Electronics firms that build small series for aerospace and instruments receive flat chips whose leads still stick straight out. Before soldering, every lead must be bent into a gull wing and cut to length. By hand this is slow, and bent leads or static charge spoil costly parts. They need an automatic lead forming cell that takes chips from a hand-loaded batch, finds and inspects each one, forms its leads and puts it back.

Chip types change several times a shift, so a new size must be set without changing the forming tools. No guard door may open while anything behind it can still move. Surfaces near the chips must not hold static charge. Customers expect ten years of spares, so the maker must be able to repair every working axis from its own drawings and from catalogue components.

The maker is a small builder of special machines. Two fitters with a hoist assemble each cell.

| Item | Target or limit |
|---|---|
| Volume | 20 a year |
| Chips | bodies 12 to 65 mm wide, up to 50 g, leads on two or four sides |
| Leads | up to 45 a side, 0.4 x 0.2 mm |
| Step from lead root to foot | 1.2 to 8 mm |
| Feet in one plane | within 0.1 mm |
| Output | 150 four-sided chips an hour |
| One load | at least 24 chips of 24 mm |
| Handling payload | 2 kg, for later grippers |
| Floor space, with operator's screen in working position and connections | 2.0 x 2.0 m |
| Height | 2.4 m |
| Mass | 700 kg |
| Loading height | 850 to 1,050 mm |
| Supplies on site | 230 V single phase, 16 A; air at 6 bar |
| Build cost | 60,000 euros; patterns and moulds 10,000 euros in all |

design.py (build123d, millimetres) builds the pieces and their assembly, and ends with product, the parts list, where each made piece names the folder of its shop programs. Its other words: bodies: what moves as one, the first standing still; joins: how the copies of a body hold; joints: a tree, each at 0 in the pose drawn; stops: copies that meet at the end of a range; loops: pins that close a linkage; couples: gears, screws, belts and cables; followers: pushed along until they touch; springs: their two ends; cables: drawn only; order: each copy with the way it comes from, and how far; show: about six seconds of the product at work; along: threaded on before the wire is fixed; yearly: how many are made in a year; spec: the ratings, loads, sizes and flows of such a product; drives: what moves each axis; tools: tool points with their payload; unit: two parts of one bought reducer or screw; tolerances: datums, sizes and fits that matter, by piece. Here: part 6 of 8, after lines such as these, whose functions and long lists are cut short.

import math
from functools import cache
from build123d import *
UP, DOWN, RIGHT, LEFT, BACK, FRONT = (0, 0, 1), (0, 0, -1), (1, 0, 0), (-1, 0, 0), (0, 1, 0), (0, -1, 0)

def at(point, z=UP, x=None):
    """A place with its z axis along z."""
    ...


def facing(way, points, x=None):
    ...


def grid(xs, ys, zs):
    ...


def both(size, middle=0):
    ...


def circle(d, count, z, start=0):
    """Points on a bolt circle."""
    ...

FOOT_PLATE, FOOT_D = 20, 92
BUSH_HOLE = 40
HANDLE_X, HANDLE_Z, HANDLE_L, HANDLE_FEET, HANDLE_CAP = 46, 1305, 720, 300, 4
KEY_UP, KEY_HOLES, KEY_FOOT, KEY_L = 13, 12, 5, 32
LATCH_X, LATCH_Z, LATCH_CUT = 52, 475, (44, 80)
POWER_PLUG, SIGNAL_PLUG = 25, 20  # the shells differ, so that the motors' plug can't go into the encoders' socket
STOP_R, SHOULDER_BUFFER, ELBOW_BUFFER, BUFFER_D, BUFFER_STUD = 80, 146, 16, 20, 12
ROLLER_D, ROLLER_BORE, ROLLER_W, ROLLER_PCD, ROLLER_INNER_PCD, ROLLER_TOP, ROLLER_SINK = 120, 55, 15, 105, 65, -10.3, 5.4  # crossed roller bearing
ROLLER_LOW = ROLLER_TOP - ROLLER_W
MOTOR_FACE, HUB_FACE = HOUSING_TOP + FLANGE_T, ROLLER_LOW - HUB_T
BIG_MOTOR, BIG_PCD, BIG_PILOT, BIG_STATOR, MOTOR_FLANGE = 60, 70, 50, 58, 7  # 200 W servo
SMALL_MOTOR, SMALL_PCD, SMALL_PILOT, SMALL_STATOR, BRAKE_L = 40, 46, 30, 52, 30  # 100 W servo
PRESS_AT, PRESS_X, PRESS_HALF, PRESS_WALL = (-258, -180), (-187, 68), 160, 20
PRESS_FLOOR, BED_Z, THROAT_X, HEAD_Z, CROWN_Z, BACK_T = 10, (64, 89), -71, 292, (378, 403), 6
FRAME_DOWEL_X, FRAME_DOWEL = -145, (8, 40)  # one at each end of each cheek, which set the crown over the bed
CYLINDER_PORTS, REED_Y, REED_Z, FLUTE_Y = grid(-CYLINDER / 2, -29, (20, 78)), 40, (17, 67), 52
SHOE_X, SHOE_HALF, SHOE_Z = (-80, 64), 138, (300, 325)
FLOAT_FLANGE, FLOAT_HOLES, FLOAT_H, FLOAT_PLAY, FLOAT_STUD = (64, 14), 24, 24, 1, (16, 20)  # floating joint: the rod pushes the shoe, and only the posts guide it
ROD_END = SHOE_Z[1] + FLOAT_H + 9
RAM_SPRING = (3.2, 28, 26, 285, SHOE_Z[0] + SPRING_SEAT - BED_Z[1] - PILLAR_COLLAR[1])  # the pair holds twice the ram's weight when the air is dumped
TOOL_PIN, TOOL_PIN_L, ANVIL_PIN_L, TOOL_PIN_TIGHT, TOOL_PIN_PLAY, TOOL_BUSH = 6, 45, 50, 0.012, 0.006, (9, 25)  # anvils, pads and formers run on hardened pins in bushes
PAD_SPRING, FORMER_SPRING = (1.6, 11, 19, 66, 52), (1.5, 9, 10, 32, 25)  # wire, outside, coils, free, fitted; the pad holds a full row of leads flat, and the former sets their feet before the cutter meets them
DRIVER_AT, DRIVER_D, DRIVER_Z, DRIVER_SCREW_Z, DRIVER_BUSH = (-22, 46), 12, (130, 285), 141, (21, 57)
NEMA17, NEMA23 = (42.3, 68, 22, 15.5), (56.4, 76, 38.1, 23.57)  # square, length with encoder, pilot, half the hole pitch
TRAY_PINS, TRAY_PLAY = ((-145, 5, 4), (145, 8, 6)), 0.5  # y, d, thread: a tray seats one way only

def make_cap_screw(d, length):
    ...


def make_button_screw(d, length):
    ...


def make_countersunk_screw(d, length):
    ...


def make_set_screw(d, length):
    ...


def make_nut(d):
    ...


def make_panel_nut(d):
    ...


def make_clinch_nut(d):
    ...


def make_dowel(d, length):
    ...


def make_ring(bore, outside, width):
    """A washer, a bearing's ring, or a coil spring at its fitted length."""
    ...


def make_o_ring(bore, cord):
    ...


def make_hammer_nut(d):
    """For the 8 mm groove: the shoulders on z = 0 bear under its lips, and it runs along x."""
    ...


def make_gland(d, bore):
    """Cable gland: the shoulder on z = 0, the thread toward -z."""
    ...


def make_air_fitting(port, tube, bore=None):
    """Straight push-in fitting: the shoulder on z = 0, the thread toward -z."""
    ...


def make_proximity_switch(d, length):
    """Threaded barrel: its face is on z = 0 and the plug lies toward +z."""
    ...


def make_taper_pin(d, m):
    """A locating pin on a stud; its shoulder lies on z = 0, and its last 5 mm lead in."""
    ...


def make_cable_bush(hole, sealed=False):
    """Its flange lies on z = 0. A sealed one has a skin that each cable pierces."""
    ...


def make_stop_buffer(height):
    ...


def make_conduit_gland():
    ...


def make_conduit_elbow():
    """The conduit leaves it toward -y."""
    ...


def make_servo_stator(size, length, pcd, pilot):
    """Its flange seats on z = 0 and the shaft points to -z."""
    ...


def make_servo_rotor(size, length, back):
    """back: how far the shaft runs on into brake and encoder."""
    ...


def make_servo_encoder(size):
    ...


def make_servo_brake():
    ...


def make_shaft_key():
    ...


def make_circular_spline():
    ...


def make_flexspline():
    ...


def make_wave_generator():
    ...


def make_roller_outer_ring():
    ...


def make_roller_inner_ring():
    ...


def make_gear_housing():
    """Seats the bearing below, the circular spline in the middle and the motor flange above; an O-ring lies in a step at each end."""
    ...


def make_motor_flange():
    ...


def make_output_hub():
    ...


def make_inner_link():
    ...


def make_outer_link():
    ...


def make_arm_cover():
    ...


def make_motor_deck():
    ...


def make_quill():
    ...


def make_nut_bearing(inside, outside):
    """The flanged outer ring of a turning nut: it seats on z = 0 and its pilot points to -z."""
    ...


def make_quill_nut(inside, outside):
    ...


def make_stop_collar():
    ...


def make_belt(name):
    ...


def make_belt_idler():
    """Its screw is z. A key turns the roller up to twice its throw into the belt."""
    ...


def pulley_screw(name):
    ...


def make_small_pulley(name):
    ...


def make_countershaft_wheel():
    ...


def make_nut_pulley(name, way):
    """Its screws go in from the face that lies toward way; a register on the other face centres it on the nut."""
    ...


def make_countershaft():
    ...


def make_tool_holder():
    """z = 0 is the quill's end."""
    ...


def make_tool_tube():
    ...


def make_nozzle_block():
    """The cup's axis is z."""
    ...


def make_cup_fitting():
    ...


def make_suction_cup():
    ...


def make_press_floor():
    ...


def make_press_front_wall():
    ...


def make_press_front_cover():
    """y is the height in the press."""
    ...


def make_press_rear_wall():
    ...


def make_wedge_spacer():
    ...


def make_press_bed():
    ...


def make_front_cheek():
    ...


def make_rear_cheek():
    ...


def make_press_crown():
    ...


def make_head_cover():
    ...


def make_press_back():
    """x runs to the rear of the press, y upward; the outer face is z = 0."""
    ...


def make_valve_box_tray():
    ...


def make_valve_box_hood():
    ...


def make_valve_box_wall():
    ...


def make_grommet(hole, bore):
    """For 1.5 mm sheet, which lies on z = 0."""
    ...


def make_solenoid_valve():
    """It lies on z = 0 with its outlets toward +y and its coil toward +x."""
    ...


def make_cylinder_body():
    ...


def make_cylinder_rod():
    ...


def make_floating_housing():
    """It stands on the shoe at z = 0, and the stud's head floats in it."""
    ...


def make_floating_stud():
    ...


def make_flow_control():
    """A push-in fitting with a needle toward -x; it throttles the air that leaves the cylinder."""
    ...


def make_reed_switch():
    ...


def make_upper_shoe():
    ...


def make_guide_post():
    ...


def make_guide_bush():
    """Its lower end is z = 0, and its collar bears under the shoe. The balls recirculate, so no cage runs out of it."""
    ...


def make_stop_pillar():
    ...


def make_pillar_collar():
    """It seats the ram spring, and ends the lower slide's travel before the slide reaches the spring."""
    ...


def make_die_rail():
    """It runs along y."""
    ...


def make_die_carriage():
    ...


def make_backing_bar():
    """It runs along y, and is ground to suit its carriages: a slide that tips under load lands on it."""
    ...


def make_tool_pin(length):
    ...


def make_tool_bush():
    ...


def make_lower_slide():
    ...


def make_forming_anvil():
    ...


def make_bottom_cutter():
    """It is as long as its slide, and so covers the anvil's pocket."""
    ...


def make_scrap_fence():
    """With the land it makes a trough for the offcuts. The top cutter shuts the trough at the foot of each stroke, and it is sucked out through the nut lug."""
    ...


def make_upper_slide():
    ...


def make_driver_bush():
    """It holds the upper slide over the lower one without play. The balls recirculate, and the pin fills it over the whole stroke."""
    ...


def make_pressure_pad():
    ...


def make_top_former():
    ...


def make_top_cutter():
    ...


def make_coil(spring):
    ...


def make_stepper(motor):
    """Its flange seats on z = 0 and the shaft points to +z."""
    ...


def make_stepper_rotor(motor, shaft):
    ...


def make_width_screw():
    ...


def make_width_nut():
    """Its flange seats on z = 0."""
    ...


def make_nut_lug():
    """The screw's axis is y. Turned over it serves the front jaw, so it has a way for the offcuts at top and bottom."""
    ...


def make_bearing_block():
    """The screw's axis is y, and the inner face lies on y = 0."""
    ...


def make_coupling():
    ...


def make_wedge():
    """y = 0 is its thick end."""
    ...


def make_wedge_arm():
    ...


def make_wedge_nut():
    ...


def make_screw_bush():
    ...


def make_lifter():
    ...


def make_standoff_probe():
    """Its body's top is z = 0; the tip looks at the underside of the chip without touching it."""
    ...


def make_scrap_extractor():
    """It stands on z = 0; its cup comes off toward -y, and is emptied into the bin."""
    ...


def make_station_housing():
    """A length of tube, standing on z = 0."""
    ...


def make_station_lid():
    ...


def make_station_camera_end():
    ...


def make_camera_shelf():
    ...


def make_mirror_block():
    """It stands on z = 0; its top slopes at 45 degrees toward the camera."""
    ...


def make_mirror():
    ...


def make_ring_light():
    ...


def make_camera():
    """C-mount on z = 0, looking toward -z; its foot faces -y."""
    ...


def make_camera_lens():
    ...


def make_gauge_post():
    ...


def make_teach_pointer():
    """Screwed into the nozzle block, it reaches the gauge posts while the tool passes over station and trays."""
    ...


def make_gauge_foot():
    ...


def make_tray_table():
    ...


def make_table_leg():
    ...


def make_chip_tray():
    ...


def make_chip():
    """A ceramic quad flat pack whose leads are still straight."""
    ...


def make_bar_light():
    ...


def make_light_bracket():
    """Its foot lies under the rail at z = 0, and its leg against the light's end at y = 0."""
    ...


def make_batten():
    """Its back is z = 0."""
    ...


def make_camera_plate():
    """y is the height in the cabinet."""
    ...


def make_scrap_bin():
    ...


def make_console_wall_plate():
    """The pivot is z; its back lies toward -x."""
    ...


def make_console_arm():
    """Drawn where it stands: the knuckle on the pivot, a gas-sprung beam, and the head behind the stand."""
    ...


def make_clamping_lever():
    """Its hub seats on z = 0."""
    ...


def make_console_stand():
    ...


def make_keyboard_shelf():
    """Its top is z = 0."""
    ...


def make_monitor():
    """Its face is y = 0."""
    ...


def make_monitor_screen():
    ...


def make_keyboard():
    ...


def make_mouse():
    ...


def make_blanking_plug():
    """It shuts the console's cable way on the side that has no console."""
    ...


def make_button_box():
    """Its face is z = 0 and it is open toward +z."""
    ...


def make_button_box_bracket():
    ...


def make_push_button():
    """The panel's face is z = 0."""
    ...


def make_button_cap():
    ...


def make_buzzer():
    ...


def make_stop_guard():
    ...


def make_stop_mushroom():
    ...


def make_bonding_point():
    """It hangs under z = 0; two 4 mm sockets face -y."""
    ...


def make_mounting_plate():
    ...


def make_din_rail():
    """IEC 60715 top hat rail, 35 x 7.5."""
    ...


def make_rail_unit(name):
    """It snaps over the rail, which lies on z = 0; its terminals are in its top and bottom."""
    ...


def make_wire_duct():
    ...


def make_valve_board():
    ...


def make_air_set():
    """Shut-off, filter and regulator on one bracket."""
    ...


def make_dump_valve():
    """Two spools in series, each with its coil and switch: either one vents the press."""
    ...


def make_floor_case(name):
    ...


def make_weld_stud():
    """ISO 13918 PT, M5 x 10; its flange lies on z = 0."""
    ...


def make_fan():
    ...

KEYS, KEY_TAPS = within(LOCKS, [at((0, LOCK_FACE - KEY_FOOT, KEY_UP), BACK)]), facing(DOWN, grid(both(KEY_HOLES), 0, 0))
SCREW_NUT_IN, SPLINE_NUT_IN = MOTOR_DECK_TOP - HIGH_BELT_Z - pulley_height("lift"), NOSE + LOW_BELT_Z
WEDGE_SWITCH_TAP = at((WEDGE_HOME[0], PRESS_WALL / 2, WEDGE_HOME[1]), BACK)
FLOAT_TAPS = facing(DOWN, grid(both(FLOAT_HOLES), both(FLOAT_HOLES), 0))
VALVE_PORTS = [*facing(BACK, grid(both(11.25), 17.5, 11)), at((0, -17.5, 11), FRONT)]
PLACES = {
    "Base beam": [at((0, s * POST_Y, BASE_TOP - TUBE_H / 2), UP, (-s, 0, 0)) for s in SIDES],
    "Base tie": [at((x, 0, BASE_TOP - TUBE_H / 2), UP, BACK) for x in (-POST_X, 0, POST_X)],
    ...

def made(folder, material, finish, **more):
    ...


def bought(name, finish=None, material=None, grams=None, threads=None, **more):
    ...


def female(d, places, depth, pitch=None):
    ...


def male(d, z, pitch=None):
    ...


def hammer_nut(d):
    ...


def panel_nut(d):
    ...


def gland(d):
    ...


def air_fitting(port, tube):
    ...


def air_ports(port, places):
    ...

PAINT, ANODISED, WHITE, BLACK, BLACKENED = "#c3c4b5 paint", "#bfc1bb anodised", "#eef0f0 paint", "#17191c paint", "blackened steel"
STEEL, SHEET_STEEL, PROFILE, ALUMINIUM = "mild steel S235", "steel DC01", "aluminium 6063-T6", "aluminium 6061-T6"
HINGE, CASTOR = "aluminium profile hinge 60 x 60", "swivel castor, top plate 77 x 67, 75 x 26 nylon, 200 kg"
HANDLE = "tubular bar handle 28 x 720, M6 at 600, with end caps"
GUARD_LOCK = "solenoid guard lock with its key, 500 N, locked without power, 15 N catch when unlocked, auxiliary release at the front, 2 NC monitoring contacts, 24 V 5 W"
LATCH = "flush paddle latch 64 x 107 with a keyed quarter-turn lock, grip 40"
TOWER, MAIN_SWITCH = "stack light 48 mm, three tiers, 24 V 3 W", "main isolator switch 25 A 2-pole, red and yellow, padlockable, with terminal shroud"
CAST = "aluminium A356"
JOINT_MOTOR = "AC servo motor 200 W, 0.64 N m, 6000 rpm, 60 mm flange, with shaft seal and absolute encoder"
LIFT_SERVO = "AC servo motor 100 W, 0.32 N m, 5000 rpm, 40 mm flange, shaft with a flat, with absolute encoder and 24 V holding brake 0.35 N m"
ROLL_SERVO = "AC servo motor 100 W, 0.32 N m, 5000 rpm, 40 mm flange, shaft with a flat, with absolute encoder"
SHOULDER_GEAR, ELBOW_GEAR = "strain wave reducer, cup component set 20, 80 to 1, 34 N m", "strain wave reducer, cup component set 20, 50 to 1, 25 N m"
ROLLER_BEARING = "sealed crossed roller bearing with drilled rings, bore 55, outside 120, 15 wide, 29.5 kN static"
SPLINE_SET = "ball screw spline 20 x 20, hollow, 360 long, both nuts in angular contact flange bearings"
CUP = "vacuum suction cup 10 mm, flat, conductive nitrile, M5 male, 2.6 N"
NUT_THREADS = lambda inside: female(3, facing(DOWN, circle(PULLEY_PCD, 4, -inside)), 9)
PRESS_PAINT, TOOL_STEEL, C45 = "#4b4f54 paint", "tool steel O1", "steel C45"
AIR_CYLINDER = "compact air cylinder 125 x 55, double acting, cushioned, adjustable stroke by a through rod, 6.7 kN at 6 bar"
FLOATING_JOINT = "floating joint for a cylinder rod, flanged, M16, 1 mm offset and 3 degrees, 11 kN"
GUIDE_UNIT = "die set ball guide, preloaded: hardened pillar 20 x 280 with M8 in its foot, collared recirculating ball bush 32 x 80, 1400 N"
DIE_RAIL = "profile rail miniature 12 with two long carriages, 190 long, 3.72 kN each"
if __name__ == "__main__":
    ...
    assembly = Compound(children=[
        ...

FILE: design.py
        *[place * make_stop_buffer(12) for place in PLACES["Shoulder buffer"]],  # Shoulder buffer
        *[place * make_stop_buffer(10) for place in PLACES["Elbow buffer"]],  # Elbow buffer
        *[place * make_cap_screw(8, 12) for place in PLACES["Stop screw"]],  # Stop screw
        *[place * make_conduit_gland() for place in PLACES["Conduit gland"]],  # Conduit gland
        *[place * make_conduit_elbow() for place in PLACES["Conduit elbow"]],  # Conduit elbow
        *[place * make_panel_nut(25) for place in PLACES["Conduit nut"]],  # Conduit nut
        *[place * make_servo_stator(BIG_MOTOR, BIG_STATOR, BIG_PCD, BIG_PILOT) for place in PLACES["Joint motor stator"]],  # Joint motor stator
        *[place * make_servo_rotor(BIG_MOTOR, BIG_STATOR, 8) for place in PLACES["Joint motor rotor"]],  # Joint motor rotor
        *[place * make_servo_encoder(BIG_MOTOR) for place in PLACES["Joint motor encoder"]],  # Joint motor encoder
        *[place * make_cap_screw(4, 14) for place in PLACES["Joint motor screw"]],  # Joint motor screw
        *[place * make_motor_flange() for place in PLACES["Motor flange"]],  # Motor flange
        *[place * make_shaft_key() for place in PLACES["Shaft key"]],  # Shaft key
        *[place * make_ring(4.3, 12, 1) for place in PLACES["Generator washer"]],  # Generator washer
        *[place * make_cap_screw(4, 10) for place in PLACES["Generator screw, thread lock"]],  # Generator screw, thread lock
        *[place * make_gear_housing() for place in PLACES["Gear housing"]],  # Gear housing
        *[place * make_o_ring(50, 1.5) for place in PLACES["Motor O-ring"]],  # Motor O-ring
        *[place * make_o_ring(80, 1.5) for place in PLACES["Flange O-ring"]],  # Flange O-ring
        *[place * make_o_ring(92, 1.5) for place in PLACES["Bearing O-ring"]],  # Bearing O-ring
        *[place * make_circular_spline() for place in PLACES["Shoulder circular spline"]],  # Shoulder circular spline
        *[place * make_flexspline() for place in PLACES["Shoulder flexspline"]],  # Shoulder flexspline
        *[place * make_wave_generator() for place in PLACES["Shoulder wave generator"]],  # Shoulder wave generator
        *[place * make_circular_spline() for place in PLACES["Elbow circular spline"]],  # Elbow circular spline
        *[place * make_flexspline() for place in PLACES["Elbow flexspline"]],  # Elbow flexspline
        *[place * make_wave_generator() for place in PLACES["Elbow wave generator"]],  # Elbow wave generator
        *[place * make_cap_screw(3, 16) for place in PLACES["Circular spline screw, thread lock"]],  # Circular spline screw, thread lock
        *[place * make_cap_screw(5, 12) for place in PLACES["Flexspline screw, thread lock"]],  # Flexspline screw, thread lock
        *[place * make_output_hub() for place in PLACES["Output hub"]],  # Output hub
        *[place * make_roller_outer_ring() for place in PLACES["Crossed roller outer ring"]],  # Crossed roller outer ring
        *[place * make_roller_inner_ring() for place in PLACES["Crossed roller inner ring"]],  # Crossed roller inner ring
        *[place * make_cap_screw(5, 55) for place in PLACES["Gear unit screw"]],  # Gear unit screw
        *[place * make_cap_screw(5, 25) for place in PLACES["Link screw, thread lock"]],  # Link screw, thread lock
        *[place * make_inner_link() for place in PLACES["Inner link"]],  # Inner link
        *[place * make_outer_link() for place in PLACES["Outer link"]],  # Outer link
        *[place * make_arm_cover() for place in PLACES["Arm cover"]],  # Arm cover
        *[place * make_button_screw(4, 10) for place in PLACES["Cover screw"]],  # Cover screw
        *[place * make_motor_deck() for place in PLACES["Motor deck"]],  # Motor deck
        *[place * make_dowel(4, 16) for place in PLACES["Motor deck dowel"]],  # Motor deck dowel
        *[place * make_cap_screw(4, 16) for place in PLACES["Motor deck screw"]],  # Motor deck screw
        *[place * make_servo_stator(SMALL_MOTOR, SMALL_STATOR, SMALL_PCD, SMALL_PILOT) for place in PLACES["Lift motor stator"]],  # Lift motor stator
        *[place * make_servo_rotor(SMALL_MOTOR, SMALL_STATOR, BRAKE_L + 8) for place in PLACES["Lift motor rotor"]],  # Lift motor rotor
        *[place * make_servo_brake() for place in PLACES["Lift motor brake"]],  # Lift motor brake
        *[place * make_servo_encoder(SMALL_MOTOR) for place in PLACES["Lift motor encoder"]],  # Lift motor encoder
        *[place * make_servo_stator(SMALL_MOTOR, SMALL_STATOR, SMALL_PCD, SMALL_PILOT) for place in PLACES["Roll motor stator"]],  # Roll motor stator
        *[place * make_servo_rotor(SMALL_MOTOR, SMALL_STATOR, 8) for place in PLACES["Roll motor rotor"]],  # Roll motor rotor
        *[place * make_servo_encoder(SMALL_MOTOR) for place in PLACES["Roll motor encoder"]],  # Roll motor encoder
        *[place * make_cap_screw(4, 16) for place in PLACES["Quill motor screw"]],  # Quill motor screw
        *[place * make_nut(4) for place in PLACES["Quill motor nut"]],  # Quill motor nut
        *[place * make_small_pulley("lift") for place in PLACES["Lift motor pulley"]],  # Lift motor pulley
        *[place * make_small_pulley("roll first") for place in PLACES["Roll motor pulley"]],  # Roll motor pulley
        *[place * make_countershaft() for place in PLACES["Countershaft"]],  # Countershaft
        *[place * make_countershaft_wheel() for place in PLACES["Countershaft wheel"]],  # Countershaft wheel
        *[place * make_small_pulley("roll second") for place in PLACES["Countershaft pinion"]],  # Countershaft pinion
        *[place * make_set_screw(3, 4) for place in PLACES["Pulley set screw, thread lock"]],  # Pulley set screw, thread lock
        *[place * make_ring(11, 16, 5) for place in PLACES["Countershaft bearing outer ring"]],  # Countershaft bearing outer ring
        *[place * make_ring(8, 10.6, 5) for place in PLACES["Countershaft bearing inner ring"]],  # Countershaft bearing inner ring
        *[place * make_belt("lift") for place in PLACES["Lift belt"]],  # Lift belt
        *[place * make_belt("roll first") for place in PLACES["First roll belt"]],  # First roll belt
        *[place * make_belt("roll second") for place in PLACES["Second roll belt"]],  # Second roll belt
        *[place * make_belt_idler() for place in PLACES["Belt idler"]],  # Belt idler
        *[place * make_countersunk_screw(5, 16) for place in PLACES["Idler screw, thread lock"]],  # Idler screw, thread lock
        *[place * make_nut_bearing(7.5, 23) for place in PLACES["Screw nut bearing"]],  # Screw nut bearing
        *[place * make_quill_nut(SCREW_NUT_IN, 27) for place in PLACES["Screw nut"]],  # Screw nut
        *[place * make_nut_bearing(13, 14) for place in PLACES["Spline nut bearing"]],  # Spline nut bearing
        *[place * make_quill_nut(SPLINE_NUT_IN, 18) for place in PLACES["Spline nut"]],  # Spline nut
        *[place * make_cap_screw(4, 12) for place in PLACES["Nut bearing screw"]],  # Nut bearing screw
        *[place * make_nut_pulley("lift", -1) for place in PLACES["Screw nut pulley"]],  # Screw nut pulley
        *[place * make_nut_pulley("roll second", 1) for place in PLACES["Spline nut pulley"]],  # Spline nut pulley
        *[place * make_cap_screw(3, 16) for place in PLACES["Nut pulley screw, thread lock"]],  # Nut pulley screw, thread lock
        *[place * make_quill() for place in PLACES["Quill"]],  # Quill
        *[place * make_stop_collar() for place in PLACES["Stop collar"]],  # Stop collar
        *[place * make_tool_holder() for place in PLACES["Tool holder"]],  # Tool holder
        *[place * make_set_screw(6, 10) for place in PLACES["Tool set screw, thread lock"]],  # Tool set screw, thread lock
        *[place * make_set_screw(6, 5) for place in PLACES["Tool plug, thread sealant"]],  # Tool plug, thread sealant
        *[place * make_air_fitting("M5", 6) for place in PLACES["Tool fitting"]],  # Tool fitting
        *[place * make_tool_tube() for place in PLACES["Tool tube"]],  # Tool tube
        *[place * make_nozzle_block() for place in PLACES["Nozzle block"]],  # Nozzle block
        *[place * make_cup_fitting() for place in PLACES["Cup fitting"]],  # Cup fitting
        *[place * make_suction_cup() for place in PLACES["Suction cup"]],  # Suction cup
        *[place * make_press_floor() for place in PLACES["Press floor"]],  # Press floor
        *[place * make_cap_screw(8, 20) for place in PLACES["Press foot screw"]],  # Press foot screw
        *[place * make_countersunk_screw(5, 20) for place in PLACES["Press floor screw"]],  # Press floor screw
        *[place * make_press_front_wall() for place in PLACES["Press front wall"]],  # Press front wall
        *[place * make_press_front_cover() for place in PLACES["Press front cover"]],  # Press front cover
        *[place * make_press_rear_wall() for place in PLACES["Press rear wall"]],  # Press rear wall
        *[place * make_wedge_spacer() for place in PLACES["Wedge spacer"]],  # Wedge spacer
        *[place * make_dowel(8, 24) for place in PLACES["Wedge stop"]],  # Wedge stop
        *[place * make_press_bed() for place in PLACES["Press bed"]],  # Press bed
        *[place * make_cap_screw(8, 30) for place in PLACES["Bed screw"]],  # Bed screw
        *[place * make_front_cheek() for place in PLACES["Front cheek"]],  # Front cheek
        *[place * make_rear_cheek() for place in PLACES["Rear cheek"]],  # Rear cheek
        *[place * make_cap_screw(10, 30) for place in PLACES["Cheek screw"]],  # Cheek screw
        *[place * make_press_crown() for place in PLACES["Press crown"]],  # Press crown
        *[place * make_dowel(*FRAME_DOWEL) for place in PLACES["Frame dowel"]],  # Frame dowel
        *[place * make_head_cover() for place in PLACES["Head cover"]],  # Head cover
        *[place * make_button_screw(4, 8) for place in PLACES["Head cover screw"]],  # Head cover screw
        *[place * make_press_back() for place in PLACES["Press back"]],  # Press back
        *[place * make_button_screw(4, 12) for place in PLACES["Press back screw"]],  # Press back screw
        *[place * make_cable_bush(BUSH_HOLE) for place in PLACES["Press back bush"]],  # Press back bush
        *[place * make_valve_box_tray() for place in PLACES["Valve box tray"]],  # Valve box tray
        *[place * make_valve_box_hood() for place in PLACES["Valve box hood"]],  # Valve box hood
        *[place * make_valve_box_wall() for place in PLACES["Valve box wall"]],  # Valve box wall
        *[place * make_button_screw(4, 8) for place in PLACES["Valve box screw"]],  # Valve box screw
        *[place * make_grommet(30, 25) for place in PLACES["Valve box grommet"]],  # Valve box grommet
        *[place * make_solenoid_valve() for place in PLACES["Ram valve"]],  # Ram valve
        *[place * make_cap_screw(4, 30) for place in PLACES["Ram valve screw"]],  # Ram valve screw
        *[place * make_air_fitting("G1/4", 8) for place in PLACES["Valve fitting"]],  # Valve fitting
        *[place * make_cylinder_body() for place in PLACES["Cylinder body"]],  # Cylinder body
        *[place * make_cylinder_rod() for place in PLACES["Cylinder rod"]],  # Cylinder rod
        *[place * make_cap_screw(10, 120) for place in PLACES["Cylinder screw"]],  # Cylinder screw
        *[place * make_flow_control() for place in PLACES["Cylinder fitting"]],  # Cylinder fitting
        *[place * make_reed_switch() for place in PLACES["Reed switch"]],  # Reed switch
        *[place * make_floating_housing() for place in PLACES["Floating joint housing"]],  # Floating joint housing
        *[place * make_floating_stud() for place in PLACES["Floating joint stud, thread lock"]],  # Floating joint stud, thread lock
        *[place * make_cap_screw(6, 30) for place in PLACES["Shoe screw, thread lock"]],  # Shoe screw, thread lock
        *[place * make_upper_shoe() for place in PLACES["Upper shoe"]],  # Upper shoe
        *[place * make_guide_post() for place in PLACES["Guide post"]],  # Guide post
        *[place * make_button_screw(8, 16) for place in PLACES["Guide post screw"]],  # Guide post screw
        *[place * make_coil(RAM_SPRING) for place in PLACES["Ram spring"]],  # Ram spring
        *[place * make_guide_bush() for place in PLACES["Guide bush"]],  # Guide bush
        *[place * make_stop_pillar() for place in PLACES["Stop pillar"]],  # Stop pillar
        *[place * make_pillar_collar() for place in PLACES["Pillar collar"]],  # Pillar collar
        *[place * make_cap_screw(8, 30) for place in PLACES["Stop pillar screw"]],  # Stop pillar screw
        *[place * make_die_rail() for place in PLACES["Die rail"]],  # Die rail
        *[place * make_cap_screw(3, 10) for place in PLACES["Die rail screw"]],  # Die rail screw
        *[place * make_dowel(4, 10) for place in PLACES["Die rail dowel"]],  # Die rail dowel
        *[place * make_backing_bar() for place in PLACES["Backing bar"]],  # Backing bar
        *[place * make_die_carriage() for place in PLACES["Die carriage"]],  # Die carriage
        *[place * make_cap_screw(3, 16) for place in PLACES["Carriage screw"]],  # Carriage screw
        *[place * make_lower_slide() for place in PLACES["Lower slide"]],  # Lower slide
        *[place * make_upper_slide() for place in PLACES["Upper slide"]],  # Upper slide
        *[place * make_forming_anvil() for place in PLACES["Forming anvil"]],  # Forming anvil
        *[place * make_tool_pin(ANVIL_PIN_L) for place in PLACES["Anvil pin"]],  # Anvil pin
        *[place * make_tool_bush() for place in PLACES["Anvil bush"]],  # Anvil bush
        *[place * make_bottom_cutter() for place in PLACES["Bottom cutter"]],  # Bottom cutter
        *[place * make_scrap_fence() for place in PLACES["Scrap fence"]],  # Scrap fence
        *[place * make_cap_screw(4, 20) for place in PLACES["Die screw"]],  # Die screw
        *[place * make_top_cutter() for place in PLACES["Top cutter"]],  # Top cutter
        *[place * make_cap_screw(4, 12) for place in PLACES["Cutter screw"]],  # Cutter screw
        *[place * make_dowel(4, 16) for place in PLACES["Cutter dowel"]],  # Cutter dowel
        *[place * make_pressure_pad() for place in PLACES["Pressure pad"]],  # Pressure pad
        *[place * make_tool_pin(TOOL_PIN_L) for place in PLACES["Pad pin"]],  # Pad pin
        *[place * make_top_former() for place in PLACES["Top former"]],  # Top former
        *[place * make_tool_pin(TOOL_PIN_L) for place in PLACES["Former pin"]],  # Former pin
        *[place * make_tool_bush() for place in PLACES["Tool bush"]],  # Tool bush
        *[place * make_coil(PAD_SPRING) for place in PLACES["Pad spring"]],  # Pad spring
        *[place * make_coil(FORMER_SPRING) for place in PLACES["Former spring"]],  # Former spring
        *[place * make_dowel(DRIVER_D + 0.015, DRIVER_Z[1] - DRIVER_Z[0]) for place in PLACES["Driver pin"]],  # Driver pin
        *[place * make_set_screw(5, 10) for place in PLACES["Driver set screw, thread lock"]],  # Driver set screw, thread lock
        *[place * make_driver_bush() for place in PLACES["Driver bush"]],  # Driver bush
        *[place * make_nut_lug() for place in PLACES["Nut lug"]],  # Nut lug
        *[place * make_air_fitting("G1/8", 8, 6) for place in PLACES["Scrap fitting"]],  # Scrap fitting
        *[place * make_scrap_extractor() for place in PLACES["Scrap extractor"]],  # Scrap extractor
        *[place * make_button_screw(5, 12) for place in PLACES["Deck fixing screw"]],  # Deck fixing screw
        *[place * make_cap_screw(5, 20) for place in PLACES["Lug screw"]],  # Lug screw
        *[place * make_width_nut() for place in PLACES["Width nut"]],  # Width nut
        *[place * make_cap_screw(4, 20) for place in PLACES["Width nut screw"]],  # Width nut screw
        *[place * make_width_screw() for place in PLACES["Width screw"]],  # Width screw
        *[place * make_bearing_block() for place in PLACES["Bearing block"]],  # Bearing block
        *[place * make_cap_screw(6, 30) for place in PLACES["Bearing block screw"]],  # Bearing block screw
        *[place * make_ring(13, 22, 7) for place in PLACES["Width bearing outer ring"]],  # Width bearing outer ring
        *[place * make_ring(8, 12.5, 7) for place in PLACES["Width bearing inner ring"]],  # Width bearing inner ring
        *[place * make_proximity_switch(8, 40) for place in PLACES["Home switch"]],  # Home switch
        *[place * make_panel_nut(8) for place in PLACES["Home switch nut"]],  # Home switch nut
        *[place * make_proximity_switch(8, 60) for place in PLACES["Wedge switch"]],  # Wedge switch
        *[place * make_coupling() for place in PLACES["Width coupling"]],  # Width coupling
        *[place * make_stepper(NEMA23) for place in PLACES["Width motor stator"]],  # Width motor stator
        *[place * make_stepper_rotor(NEMA23, 21) for place in PLACES["Width motor rotor"]],  # Width motor rotor
        *[place * make_cap_screw(4, 14) for place in PLACES["Width motor screw"]],  # Width motor screw
        *[place * make_stepper(NEMA17) for place in PLACES["Standoff motor stator"]],  # Standoff motor stator
        *[place * make_stepper_rotor(NEMA17, 2 * PRESS_HALF) for place in PLACES["Standoff motor rotor"]],  # Standoff motor rotor
        *[place * make_cap_screw(3, 16) for place in PLACES["Standoff motor screw"]],  # Standoff motor screw
        *[place * make_screw_bush() for place in PLACES["Screw bush"]],  # Screw bush
        *[place * make_wedge() for place in PLACES["Wedge"]],  # Wedge
        *[place * make_wedge_arm() for place in PLACES["Wedge arm"]],  # Wedge arm
        *[place * make_cap_screw(5, 16) for place in PLACES["Wedge arm screw"]],  # Wedge arm screw
        *[place * make_wedge_nut() for place in PLACES["Wedge nut"]],  # Wedge nut
        *[place * make_cap_screw(3, 10) for place in PLACES["Wedge nut screw"]],  # Wedge nut screw
        *[place * make_lifter() for place in PLACES["Lifter"]],  # Lifter
        *[place * make_standoff_probe() for place in PLACES["Standoff probe"]],  # Standoff probe
        *[place * make_set_screw(4, 12) for place in PLACES["Probe set screw"]],  # Probe set screw
        *[place * make_station_housing() for place in PLACES["Station housing"]],  # Station housing
        *[place * make_cap_screw(6, 16) for place in PLACES["Station screw"]],  # Station screw
        *[place * make_station_camera_end() for place in PLACES["Station camera end"]],  # Station camera end
        *[place * make_station_lid() for place in PLACES["Station lid"]],  # Station lid
        *[place * make_button_screw(4, 10) for place in PLACES["Station end screw"]],  # Station end screw
        *[place * make_camera_shelf() for place in PLACES["Camera shelf"]],  # Camera shelf
        *[place * make_cap_screw(4, 12) for place in PLACES["Camera shelf screw"]],  # Camera shelf screw
        *[place * make_mirror_block() for place in PLACES["Mirror block"]],  # Mirror block
        *[place * make_cap_screw(4, 12) for place in PLACES["Mirror block screw"]],  # Mirror block screw
        *[place * make_mirror() for place in PLACES["Mirror"]],  # Mirror
        *[place * make_ring_light() for place in PLACES["Ring light"]],  # Ring light
        *[place * make_button_screw(3, 8) for place in PLACES["Ring light screw"]],  # Ring light screw
        *[place * make_camera() for place in PLACES["Camera"]],  # Camera
        *[place * make_camera_lens() for place in PLACES["Camera lens"]],  # Camera lens
        *[place * make_cap_screw(3, 12) for place in PLACES["Camera screw"]],  # Camera screw
        *[place * make_gauge_post() for place in PLACES["Gauge post"]],  # Gauge post
        *[place * make_gauge_foot() for place in PLACES["Gauge foot"]],  # Gauge foot
        *[place * make_teach_pointer() for place in PLACES["Teach pointer"]],  # Teach pointer
        *[place * make_set_screw(6, 25) for place in PLACES["Deck stud"]],  # Deck stud
        *[place * make_tray_table() for place in PLACES["Tray table"]],  # Tray table
        *[place * make_table_leg() for place in PLACES["Table leg"]],  # Table leg
        *[place * make_countersunk_screw(6, 20) for place in PLACES["Table screw"]],  # Table screw
        *[place * make_taper_pin(*TRAY_PINS[0][1:]) for place in PLACES["Tray pin"]],  # Tray pin
        *[place * make_taper_pin(*TRAY_PINS[1][1:]) for place in PLACES["Tray key pin"]],  # Tray key pin
        *[place * make_chip_tray() for place in PLACES["Chip tray"]],  # Chip tray
        *[place * make_chip() for place in PLACES["Chip"]],  # Chip
        *[place * make_proximity_switch(12, 42) for place in PLACES["Tray switch"]],  # Tray switch
        *[place * make_panel_nut(12) for place in PLACES["Tray switch nut"]],  # Tray switch nut
        *[place * make_scrap_bin() for place in PLACES["Scrap bin"]],  # Scrap bin
        *[place * make_bar_light() for place in PLACES["Bar light"]],  # Bar light
        *[place * make_light_bracket() for place in PLACES["Light bracket"]],  # Light bracket
        *[place * make_button_screw(4, 8) for place in PLACES["Bar light screw"]],  # Bar light screw
        *[place * make_batten() for place in PLACES["Batten"]],  # Batten
        *[place * make_button_screw(5, 12) for place in PLACES["Hanger screw"]],  # Hanger screw
        *[place * make_hammer_nut(5) for place in PLACES["Hanger nut"]],  # Hanger nut
        *[place * make_camera_plate() for place in PLACES["Camera plate"]],  # Camera plate
        *[place * make_cap_screw(5, 18) for place in PLACES["Camera plate screw"]],  # Camera plate screw
        *[place * make_console_wall_plate() for place in PLACES["Console wall plate"]],  # Console wall plate
        *[place * make_button_screw(6, 16) for place in PLACES["Console wall screw"]],  # Console wall screw
        *[place * make_hammer_nut(6) for place in PLACES["Console wall nut"]],  # Console wall nut
        *[place * make_console_arm() for place in PLACES["Console arm"]],  # Console arm

        *[place * make_console_stand() for place in PLACES["Console stand"]],  # Console stand
        *[place * make_button_screw(5, 12) for place in PLACES["Console head screw"]],  # Console head screw
        *[place * make_clamping_lever() for place in PLACES["Clamping lever"]],  # Clamping lever
        *[place * make_monitor() for place in PLACES["Monitor"]],  # Monitor
        *[place * make_monitor_screen() for place in PLACES["Monitor screen"]],  # Monitor screen
        *[place * make_button_screw(4, 12) for place in PLACES["Monitor screw"]],  # Monitor screw
        *[place * make_keyboard_shelf() for place in PLACES["Keyboard shelf"]],  # Keyboard shelf
        *[place * make_button_screw(5, 10) for place in PLACES["Shelf screw"]],  # Shelf screw
        *[place * make_clinch_nut(5) for place in PLACES["Shelf nut"]],  # Shelf nut
        *[place * make_keyboard() for place in PLACES["Keyboard"]],  # Keyboard
        *[place * make_mouse() for place in PLACES["Mouse"]],  # Mouse
        *[place * make_blanking_plug() for place in PLACES["Blanking plug"]],  # Blanking plug
        *[place * make_gland(20, 12.5) for place in PLACES["Console gland"]],  # Console gland
        *[place * make_panel_nut(20) for place in PLACES["Side panel nut"]],  # Side panel nut
        *[place * make_button_box() for place in PLACES["Button box"]],  # Button box
        *[place * make_button_box_bracket() for place in PLACES["Button box bracket"]],  # Button box bracket
        *[place * make_button_screw(4, 8) for place in PLACES["Button box screw"]],  # Button box screw
        *[place * make_clinch_nut(4) for place in PLACES["Button box nut"]],  # Button box nut
        *[place * make_button_screw(5, 8) for place in PLACES["Bracket screw"]],  # Bracket screw
        *[place * make_clinch_nut(5) for place in PLACES["Bracket nut"]],  # Bracket nut
        *[place * make_push_button() for place in PLACES["Push button"]],  # Push button
        *[place * make_button_cap() for place in PLACES["Start cap"]],  # Start cap
        *[place * make_button_cap() for place in PLACES["Reset cap"]],  # Reset cap
        *[place * make_button_cap() for place in PLACES["Pause cap"]],  # Pause cap
        *[place * make_stop_guard() for place in PLACES["Stop guard"]],  # Stop guard
        *[place * make_stop_mushroom() for place in PLACES["Stop mushroom"]],  # Stop mushroom
        *[place * make_buzzer() for place in PLACES["Buzzer"]],  # Buzzer
        *[place * make_panel_nut(22) for place in PLACES["Button nut"]],  # Button nut
        *[place * make_bonding_point() for place in PLACES["Bonding point"]],  # Bonding point
        *[place * make_button_screw(4, 8) for place in PLACES["Bonding point screw"]],  # Bonding point screw
        *[place * make_gland(12, 6.5) for place in PLACES["Box gland"]],  # Box gland
        *[place * make_panel_nut(12) for place in PLACES["Box gland nut"]],  # Box gland nut
        *[place * make_mounting_plate() for place in PLACES["Mounting plate"]],  # Mounting plate
        *[place * make_button_screw(5, 10) for place in PLACES["Floor screw"]],  # Floor screw
        *[place * make_clinch_nut(5) for place in PLACES["Floor nut"]],  # Floor nut
        *[place * make_ring(5.3, 10, 1) for place in PLACES["Earth tag"]],  # Earth tag
        *[place * make_ring(5.3, 10, 0.6) for place in PLACES["Earth washer"]],  # Earth washer
        *[place * make_button_screw(5, 8) for place in PLACES["Earth screw"]],  # Earth screw
        *[place * make_weld_stud() for place in PLACES["Earth stud"]],  # Earth stud
        *[place * make_ring(5.3, 10, 1) for place in PLACES["Earth stud tag"]],  # Earth stud tag
        *[place * make_nut(5) for place in PLACES["Earth stud nut"]],  # Earth stud nut
        *[place * make_button_screw(5, 12) for place in PLACES["Plate head screw"]],  # Plate head screw
        *[place * make_hammer_nut(5) for place in PLACES["Plate head nut"]],  # Plate head nut
        *[place * make_din_rail() for place in PLACES["DIN rail"]],  # DIN rail
        *[place * make_wire_duct() for place in PLACES["Wire duct"]],  # Wire duct
        *[place * make_air_set() for place in PLACES["Air set"]],  # Air set
        *[place * make_button_screw(4, 6) for place in PLACES["Plate screw"]],  # Plate screw
        *[place * make_button_screw(4, 8) for place in PLACES["Air set screw"]],  # Air set screw
        *[place * make_dump_valve() for place in PLACES["Dump valve"]],  # Dump valve
        *[place * make_clinch_nut(4) for place in PLACES["Plate nut"]],  # Plate nut
        *[place * make_rail_unit("Leakage breaker") for place in PLACES["Leakage breaker"]],  # Leakage breaker
        *[place * make_rail_unit("Branch breaker") for place in PLACES["Branch breaker"]],  # Branch breaker
        *[place * make_rail_unit("Mains filter") for place in PLACES["Mains filter"]],  # Mains filter
        *[place * make_rail_unit("Contactor") for place in PLACES["Contactor"]],  # Contactor
        *[place * make_rail_unit("Safety relay") for place in PLACES["Safety relay"]],  # Safety relay
        *[place * make_rail_unit("Power supply") for place in PLACES["Power supply"]],  # Power supply
        *[place * make_rail_unit("Mains terminals") for place in PLACES["Mains terminals"]],  # Mains terminals
        *[place * make_rail_unit("Inlet terminals") for place in PLACES["Inlet terminals"]],  # Inlet terminals
        *[place * make_rail_unit("PLC") for place in PLACES["PLC"]],  # PLC
        *[place * make_rail_unit("Stepper driver") for place in PLACES["Stepper driver"]],  # Stepper driver
        *[place * make_rail_unit("Light controller") for place in PLACES["Light controller"]],  # Light controller
        *[place * make_rail_unit("Control terminals") for place in PLACES["Control terminals"]],  # Control terminals
        *[place * make_rail_unit("Vacuum ejector") for place in PLACES["Vacuum ejector"]],  # Vacuum ejector
        *[place * make_rail_unit("Probe amplifier") for place in PLACES["Probe amplifier"]],  # Probe amplifier
        *[place * make_valve_board() for place in PLACES["Valve board"]],  # Valve board
        *[place * make_ring(3, 4.2, 8) for place in PLACES["Valve board standoff"]],  # Valve board standoff
        *[place * make_cap_screw(3, 6) for place in PLACES["Valve board screw"]],  # Valve board screw
        *[place * make_floor_case("Arm controller") for place in PLACES["Arm controller"]],  # Arm controller
        *[place * make_floor_case("Computer") for place in PLACES["Computer"]],  # Computer
        *[place * make_fan() for place in PLACES["Fan"]],  # Fan
        *[place * make_button_screw(4, 10) for place in PLACES["Fan screw"]],  # Fan screw
        *[place * make_gland(20, 10.5) for place in PLACES["Inlet gland"]],  # Inlet gland
        *[place * make_panel_nut(20) for place in PLACES["Inlet gland nut"]],  # Inlet gland nut
    ])

product = {
    "name": "Automatic chip lead forming cell with a SCARA robot arm",
    "yearly": 20,
    "pieces": {
        "Base beam": made("base_beam", STEEL, PAINT),
        "Base tie": made("base_tie", STEEL, PAINT),
        "Beam cap": made("beam_cap", STEEL, PAINT),
        "Foot plate": made("foot_plate", STEEL, PAINT, threads=female(16, [Pos(0, 0, FOOT_PLATE)], FOOT_PLATE)),
        "Bay floor": made("bay_floor", STEEL, PAINT),
        "Door keeper": made("door_keeper", STEEL, PAINT),
        "Levelling foot": bought("levelling foot M16 x 130, steel base 92, 800 kg", "zinc steel", "steel", 950, male(16, (56, 160))),
        "Foot lock nut": bought("ISO4032 M16"),
        "Castor fork": bought(CASTOR, "zinc steel", "steel", 420),
        "Castor wheel": bought(CASTOR, "black plastic", "PA6", 100),
        "Castor screw": bought("ISO7380 M8x20"),
        "Post": made("post", PROFILE, ANODISED),
        "Post screw": bought("ISO4762 M8x25"),
        "Deck rail": made("deck_rail", PROFILE, ANODISED),
        "Deck rail screw": bought("ISO7380 M8x20"),
        "Side rail": made("side_rail", PROFILE, ANODISED),
        "Side rail screw": bought("ISO7380 M8x20"),
        "Bearer": made("bearer", PROFILE, ANODISED),
        "Bearer screw": bought("ISO7380 M8x20"),
        "Top rail": made("top_rail", PROFILE, ANODISED),
        "Top rail screw": bought("ISO7380 M8x20"),
        "Top side rail": made("top_side_rail", PROFILE, ANODISED),
        "Top side rail screw": bought("ISO7380 M8x20"),
        "Roof rail": made("roof_rail", PROFILE, ANODISED),
        "Roof rail screw": bought("ISO7380 M8x20"),
        "Gantry rail": made("gantry_rail", PROFILE, ANODISED),
        "Gantry rail screw": bought("ISO7380 M8x20"),
        "Gantry bar": made("gantry_bar", PROFILE, ANODISED),
        "Gantry bar screw": bought("ISO7380 M8x20"),
        "Corner bracket": bought("cast corner bracket 38 x 38 for profile 40", "aluminium", "aluminium", 38),
        "Deck": made("deck", STEEL, "nickel"),
        "Deck screw": bought("ISO10642 M6x20"),
        "Deck nut": hammer_nut(6),
        "Arm cable bush": bought("push-in membrane grommet 80, flange 88, for several cables, IP54", "black rubber", "rubber", 16),
        "Cable bush": bought("push-in membrane grommet 40, flange 48, for several cables, IP54", "black rubber", "rubber", 6),
        "Roof": made("roof", SHEET_STEEL, PAINT),
        "Roof screw": bought("ISO7380 M5x12"),
        "Roof nut": hammer_nut(5),
        "Roof foam": bought("egg-crate foam tile 640 x 512 x 52, self-adhesive", "#33363a plastic", "foam", 380),
        "Beacon base": bought(TOWER, "#8d8f8c plastic", "ABS", 110, male(20, (0, -10), 1.5)),
        "Beacon green lens": bought(TOWER, "#b4bdb0 plastic", "PC", 40),
        "Beacon amber lens": bought(TOWER, "#f6a01a plastic", "PC", 40),
        "Beacon red lens": bought(TOWER, "#b8958f plastic", "PC", 40),
        "Beacon cap": bought(TOWER, "#45464a plastic", "ABS", 12),
        "Beacon nut": panel_nut(20),
        "Rear window frame": made("rear_window_frame", SHEET_STEEL, PAINT),
        "Side window frame": made("side_window_frame", SHEET_STEEL, PAINT),
        "Rear window tape": bought("double-sided acrylic foam tape 14 x 1.1", "#9a9d9f plastic", "acrylic foam", 30),
        "Side window tape": bought("double-sided acrylic foam tape 14 x 1.1", "#9a9d9f plastic", "acrylic foam", 31),
        "Rear window": made("rear_window", "PC", "clear"),
        "Side window": made("side_window", "PC", "clear"),
        "Window sill screw": bought("ISO7380 M5x12"),
        "Window head screw": bought("ISO7380 M5x12"),
        "Rear window screw": bought("ISO7380 M5x12"),
        "Packing washer": bought("large washer M5, ISO 7093", "zinc steel", "steel", 1.5),
        "Window nut": hammer_nut(5),
        "Side panel": made("side_panel", SHEET_STEEL, PAINT),
        "Rear panel": made("rear_panel", SHEET_STEEL, PAINT),
        "Panel screw": bought("ISO7380 M5x12"),
        "Rear panel screw": bought("ISO7380 M5x12"),
        "Panel nut": hammer_nut(5),
        "Clear door": made("clear_door", "PC", "clear"),
        "Left steel door": made("left_steel_door", SHEET_STEEL, PAINT),
        "Right steel door": made("right_steel_door", SHEET_STEEL, PAINT),
        "Hinge frame leaf": bought(HINGE, "aluminium", "aluminium", 25),
        "Clear door hinge leaf": bought(HINGE, "aluminium", "aluminium", 20),
        "Steel door hinge leaf": bought(HINGE, "aluminium", "aluminium", 20),
        "Hinge screw": bought("ISO7380 M5x12"),
        "Hinge nut": hammer_nut(5),
        "Clear door screw": bought("ISO7380 M5x20"),
        "Steel door screw": bought("ISO7380 M5x12"),
        "Clear door backing": made("hinge_backing", STEEL, "zinc steel"),
        "Steel door backing": made("hinge_backing", STEEL, "zinc steel"),
        "Door handle": bought(HANDLE, "aluminium", "aluminium", 420, female(6, facing(DOWN, grid(0, both(HANDLE_FEET), 0)), 16)),
        "Handle cap": bought(HANDLE, "black plastic", "PA6", 3),
        "Handle washer": bought("large washer M6, ISO 7093", "zinc steel", "steel", 2.8),
        "Handle screw": bought("ISO7380 M6x20"),
        "Guard lock": bought(GUARD_LOCK, "#7c8190 plastic", "PA6-GF30", 130),
        "Lock key": bought(GUARD_LOCK, "zinc steel", "steel", 21, female(4, KEY_TAPS, KEY_FOOT)),
        "Lock key screw": bought("one-way security screw M4 x 12, round head", "stainless steel", "stainless steel", 1.5, male(4, (0, -12))),
        "Flush latch": bought(LATCH, "chrome", "zinc", 210, female(4, facing(DOWN, grid(0, both(LATCH_CUT[1] / 2 + 7), 0)), 5.2)),
        "Latch tongue": bought(LATCH, "zinc steel", "steel", 60),
        "Latch screw": bought("ISO7380 M4x6"),
        "Isolator": bought(MAIN_SWITCH, "#f2b431 plastic", "PA6 V0", 150, male(40, (0, -14), 1.5)),
        "Isolator knob": bought(MAIN_SWITCH, "#c8201c plastic", "PA6 V0", 30),
        "Isolator nut": panel_nut(40),
        "Isolator shroud": bought(MAIN_SWITCH, "#f2b431 plastic", "PA6 V0", 10),
        "Riser foot": made("riser_foot", STEEL, "nickel"),
        "Riser tube": made("riser_tube", STEEL, "nickel"),
        "Riser head": made("riser_head", STEEL, "nickel"),
        "Riser washer": bought("ISO7089 M10"),
        "Riser screw": bought("ISO4762 M10x30"),
        "Arm dowel": bought("ISO2338 6x20"),
        "Arm base": made("arm_base", CAST, WHITE),
        "Arm base screw": bought("ISO4762 M8x30"),
        "Connector plate": made("connector_plate", SHEET_STEEL, "zinc steel"),
        "Connector plate screw": bought("ISO7380 M4x8"),
        "Arm power connector": bought("keyed circular panel connector M25 with angled plug, 15 poles with leading earth, 400 V 10 A", "nickel", "zinc", 110, male(POWER_PLUG, (0, -14), 1.5)),
        "Arm power connector nut": panel_nut(POWER_PLUG),
        "Arm signal connector": bought("keyed circular panel connector M20 with angled plug, 19 poles, shielded, 60 V 3 A", "nickel", "zinc", 70, male(SIGNAL_PLUG, (0, -14), 1.5)),
        "Arm signal connector nut": panel_nut(SIGNAL_PLUG),
        "Air gland": gland(12),
        "Air gland nut": panel_nut(12),
        "Battery board standoff": bought("STANDOFF M3x8"),
        "Battery board": made("battery_board", "FR4", "green"),
        "Battery board screw": bought("ISO4762 M3x6"),
        "Shoulder buffer": bought("steel stop pin 20 x 12 with a urethane sleeve, M8 stud", "black rubber", "steel", 20, male(8, (0, -BUFFER_STUD))),
        "Elbow buffer": bought("steel stop pin 20 x 10 with a urethane sleeve, M8 stud", "black rubber", "steel", 18, male(8, (0, -BUFFER_STUD))),
        "Stop screw": bought("ISO4762 M8x12"),
        "Conduit gland": bought("swivel conduit fitting M25 x 1.5, nylon", "black plastic", "PA6", 35, male(25, (0, -15), 1.5)),
        "Conduit elbow": bought("swivel conduit elbow M25 x 1.5, 90 degrees, nylon", "black plastic", "PA6", 45, male(25, (0, -15), 1.5)),
        "Conduit nut": panel_nut(25),
        "Joint motor stator": bought(JOINT_MOTOR, BLACK, "steel", 560),
        "Joint motor rotor": bought(JOINT_MOTOR, "bright steel", "steel", 220, female(4, [at((0, 0, 0.2 - MOTOR_FACE), DOWN)], 9.8)),
        "Joint motor encoder": bought(JOINT_MOTOR, "#a32520 plastic", "PBT-GF30", 70),
        "Joint motor screw": bought("ISO4762 M4x14"),
        "Motor flange": made("motor_flange", ALUMINIUM, "aluminium"),
        "Shaft key": bought("parallel key 3 x 3 x 8", "bright steel", "steel C45", 0.6),
        "Generator washer": bought("large washer M4, ISO 7093", "zinc steel", "steel", 0.8),
        "Generator screw, thread lock": bought("ISO4762 M4x10"),
        "Gear housing": made("gear_housing", ALUMINIUM, "aluminium"),
        "Motor O-ring": bought("ORING 50x1.5"),
        "Flange O-ring": bought("ORING 80x1.5"),
        "Bearing O-ring": bought("ORING 92x1.5"),
        "Shoulder circular spline": bought(SHOULDER_GEAR, "grey steel", "cast iron", 130),
        "Shoulder flexspline": bought(SHOULDER_GEAR, "bright steel", "alloy steel", 56),
        "Shoulder wave generator": bought(SHOULDER_GEAR, "bright steel", "bearing steel", 84),
        "Elbow circular spline": bought(ELBOW_GEAR, "grey steel", "cast iron", 130),
        "Elbow flexspline": bought(ELBOW_GEAR, "bright steel", "alloy steel", 56),
        "Elbow wave generator": bought(ELBOW_GEAR, "bright steel", "bearing steel", 84),
        "Circular spline screw, thread lock": bought("ISO4762 M3x16"),
        "Flexspline screw, thread lock": bought("ISO4762 M5x12"),
        "Output hub": made("output_hub", "steel C45", BLACKENED),
        "Crossed roller outer ring": bought(ROLLER_BEARING, "ground steel", "bearing steel", 631),
        "Crossed roller inner ring": bought(ROLLER_BEARING, "ground steel", "bearing steel", 369, female(5, facing(DOWN, circle(ROLLER_INNER_PCD, 8, ROLLER_LOW)), ROLLER_W)),
        "Gear unit screw": bought("ISO4762 M5x55"),
        "Link screw, thread lock": bought("ISO4762 M5x25"),
        "Inner link": made("inner_link", CAST, WHITE),
        "Outer link": made("outer_link", ALUMINIUM, WHITE),
        "Arm cover": made("arm_cover", "PA12", "#dfe2e4 paint"),
        "Cover screw": bought("ISO7380 M4x10"),
        "Motor deck": made("motor_deck", ALUMINIUM, "aluminium"),
        "Motor deck dowel": bought("ISO2338 4x16"),
        "Motor deck screw": bought("ISO4762 M4x16"),
        "Lift motor stator": bought(LIFT_SERVO, BLACK, "steel", 280),
        "Lift motor rotor": bought(LIFT_SERVO, "bright steel", "steel", 110),
        "Lift motor brake": bought(LIFT_SERVO, "grey steel", "steel", 190),
        "Lift motor encoder": bought(LIFT_SERVO, "#a32520 plastic", "PBT-GF30", 40),
        "Roll motor stator": bought(ROLL_SERVO, BLACK, "steel", 280),
        "Roll motor rotor": bought(ROLL_SERVO, "bright steel", "steel", 100),
        "Roll motor encoder": bought(ROLL_SERVO, "#a32520 plastic", "PBT-GF30", 40),
        "Quill motor screw": bought("ISO4762 M4x16"),
        "Quill motor nut": bought("ISO4032 M4"),
        "Lift motor pulley": bought("timing pulley HTD 3M, 32 teeth, 9 mm belt, bore 8", "aluminium", "aluminium", 25, female(3, [pulley_screw("lift")], 4)),
        "Roll motor pulley": bought("timing pulley GT2, 20 teeth, 9 mm belt, bore 8", "aluminium", "aluminium", 6, female(3, [pulley_screw("roll first")], 4)),
        "Countershaft": made("countershaft", "steel C45", "bright steel"),
        "Countershaft wheel": bought("timing pulley GT2, 80 teeth, 9 mm belt, bore 8", "aluminium", "aluminium", 62, female(3, [pulley_screw("roll first")], 4)),
        "Countershaft pinion": bought("timing pulley GT3 3MGT, low backlash, 16 teeth, 15 mm belt, bore 8", "aluminium", "aluminium", 9, female(3, [pulley_screw("roll second")], 4)),
        "Pulley set screw, thread lock": bought("ISO4026 M3x4"),
        "Countershaft bearing outer ring": bought("BEARING 688"),
        "Countershaft bearing inner ring": bought("BEARING 688"),
        "Lift belt": bought("timing belt HTD 3M, 3 mm pitch, 9 wide, endless, 369 long", "black rubber", "rubber", 7, flexible=True),
        "First roll belt": bought("timing belt GT2, 2 mm pitch, 9 wide, endless, 200 long", "black rubber", "rubber", 3, flexible=True),
        "Second roll belt": bought("timing belt GT3 3MGT, low backlash, 3 mm pitch, 15 wide, endless, 447 long", "black rubber", "rubber", 15, flexible=True),
        "Belt idler": bought("eccentric belt idler 22 x 18 on two ball bearings, 3 mm throw, M5", "bright steel", "bearing steel", 42, female(5, [at((0, 0, 0), DOWN)], 10)),
        "Idler screw, thread lock": bought("ISO10642 M5x16"),
        "Screw nut bearing": bought(SPLINE_SET, "ground steel", "bearing steel", 190),
        "Screw nut": bought(SPLINE_SET, "ground steel", "bearing steel", 230, NUT_THREADS(SCREW_NUT_IN)),
        "Spline nut bearing": bought(SPLINE_SET, "ground steel", "bearing steel", 180),
        "Spline nut": bought(SPLINE_SET, "ground steel", "bearing steel", 190, NUT_THREADS(SPLINE_NUT_IN)),
        "Nut bearing screw": bought("ISO4762 M4x12"),
        "Screw nut pulley": bought("timing pulley HTD 3M, 48 teeth, 9 mm belt, bore 21, register 38 H7, four holes", "aluminium", "aluminium", 40),
        "Spline nut pulley": bought("timing pulley GT3 3MGT, low backlash, 48 teeth, 15 mm belt, bore 21, register 38 H7, four holes", "aluminium", "aluminium", 56),
        "Nut pulley screw, thread lock": bought("ISO4762 M3x16"),
        "Quill": bought(SPLINE_SET, "ground steel", "bearing steel", 440),
        "Stop collar": bought("slit clamp collar 20 x 34 x 10, with its screw", "aluminium", "aluminium", 18),
        "Tool holder": made("tool_holder", ALUMINIUM, "aluminium"),
        "Tool set screw, thread lock": bought("ISO4026 M6x10"),
        "Tool plug, thread sealant": bought("ISO4026 M6x5"),
        "Tool fitting": air_fitting("M5", 6),
        "Tool tube": made("tool_tube", "stainless steel 304", "stainless steel"),
        "Nozzle block": made("nozzle_block", ALUMINIUM, "aluminium"),
        "Cup fitting": bought(CUP, "nickel", "brass", 2, male(5, (0, -4.5))),
        "Suction cup": bought(CUP, "black rubber", "rubber NBR", 0.2, flexible=True),
        "Press floor": made("press_floor", STEEL, PRESS_PAINT),
        "Press foot screw": bought("ISO4762 M8x20"),
        "Press floor screw": bought("ISO10642 M5x20"),
        "Press front wall": made("press_front_wall", STEEL, PRESS_PAINT),
        "Press front cover": made("press_front_cover", SHEET_STEEL, PRESS_PAINT),
        "Press rear wall": made("press_rear_wall", STEEL, PRESS_PAINT, threads=female(8, [WEDGE_SWITCH_TAP], PRESS_WALL, 1)),
        "Wedge spacer": made("wedge_spacer", STEEL, BLACKENED),
        "Wedge stop": bought("ISO2338 8x24"),
        "Press bed": made("press_bed", C45, PRESS_PAINT),
        "Bed screw": bought("ISO4762 M8x30"),
        "Front cheek": made("front_cheek", STEEL, PRESS_PAINT),
        "Rear cheek": made("rear_cheek", STEEL, PRESS_PAINT),
        "Cheek screw": bought("ISO4762 M10x30"),
        "Press crown": made("press_crown", STEEL, PRESS_PAINT),
        "Frame dowel": bought("ISO2338 8x40"),
        "Head cover": made("head_cover", SHEET_STEEL, PRESS_PAINT),
        "Head cover screw": bought("ISO7380 M4x8"),
        "Press back": made("press_back", STEEL, PRESS_PAINT),
        "Press back screw": bought("ISO7380 M4x12"),
        "Press back bush": bought("open push-in cable bush 40, flange 48, nylon", "black plastic", "PA6", 4),
        "Valve box tray": made("valve_box_tray", SHEET_STEEL, BLACK),
        "Valve box hood": made("valve_box_hood", SHEET_STEEL, BLACK),
        "Valve box wall": made("valve_box_wall", SHEET_STEEL, BLACK),
        "Valve box screw": bought("ISO7380 M4x8"),
        "Valve box grommet": bought("rubber grommet 30 x 25 for 1.5 mm sheet", "black rubber", "rubber", 3),
        "Ram valve": bought("pneumatic solenoid valve 5/2, G1/4, 24 V DC 3 W, spring return, with silencers", "aluminium", "aluminium", 220, air_ports("G1/4", VALVE_PORTS)),
        "Ram valve screw": bought("ISO4762 M4x30"),
        "Valve fitting": air_fitting("G1/4", 8),
        "Cylinder body": bought(AIR_CYLINDER, "#d5d3ca paint", "aluminium", 3600, air_ports("G1/4", facing(LEFT, CYLINDER_PORTS))),
        "Cylinder rod": bought(AIR_CYLINDER, "chrome", "steel", 3000, female(FLOAT_STUD[0], [at((0, 0, ROD_END - CROWN_Z[1]), DOWN)], FLOAT_STUD[1] + 8)),
        "Cylinder screw": bought("ISO4762 M10x120"),
        "Cylinder fitting": {**air_fitting("G1/4", 8), "bought": "meter-out flow control fitting G1/4, 8 mm tube, with a locking needle", "grams": 24},
        "Reed switch": bought("cylinder reed switch 24 V, 2 wires, with its groove clamp", "black plastic", "PA6", 8),
        "Floating joint housing": bought(FLOATING_JOINT, BLACKENED, "steel", 470, female(6, FLOAT_TAPS, FLOAT_FLANGE[1])),
        "Floating joint stud, thread lock": bought(FLOATING_JOINT, BLACKENED, "steel", 170, male(FLOAT_STUD[0], (ROD_END - SHOE_Z[1], ROD_END - SHOE_Z[1] + FLOAT_STUD[1]))),
        "Shoe screw, thread lock": bought("ISO4762 M6x30"),
        "Upper shoe": made("upper_shoe", C45, "bright steel"),
        "Guide post": bought(GUIDE_UNIT, "ground steel", "bearing steel", 680, female(8, [at((0, 0, 0), DOWN)], 16)),
        "Guide post screw": bought("ISO7380 M8x16"),
        "Ram spring": made("ram_spring", "spring steel", "bright steel"),
        "Guide bush": bought(GUIDE_UNIT, "ground steel", "bearing steel", 215),
        "Stop pillar": made("stop_pillar", C45, "bright steel"),
        "Pillar collar": made("pillar_collar", C45, "bright steel"),
        "Stop pillar screw": bought("ISO4762 M8x30"),
        "Die rail": bought(DIE_RAIL, "ground steel", "bearing steel", 124),
        "Die rail screw": bought("ISO4762 M3x10"),
        "Die rail dowel": bought("ISO2338 4x10"),
        "Backing bar": made("backing_bar", C45, "ground steel"),
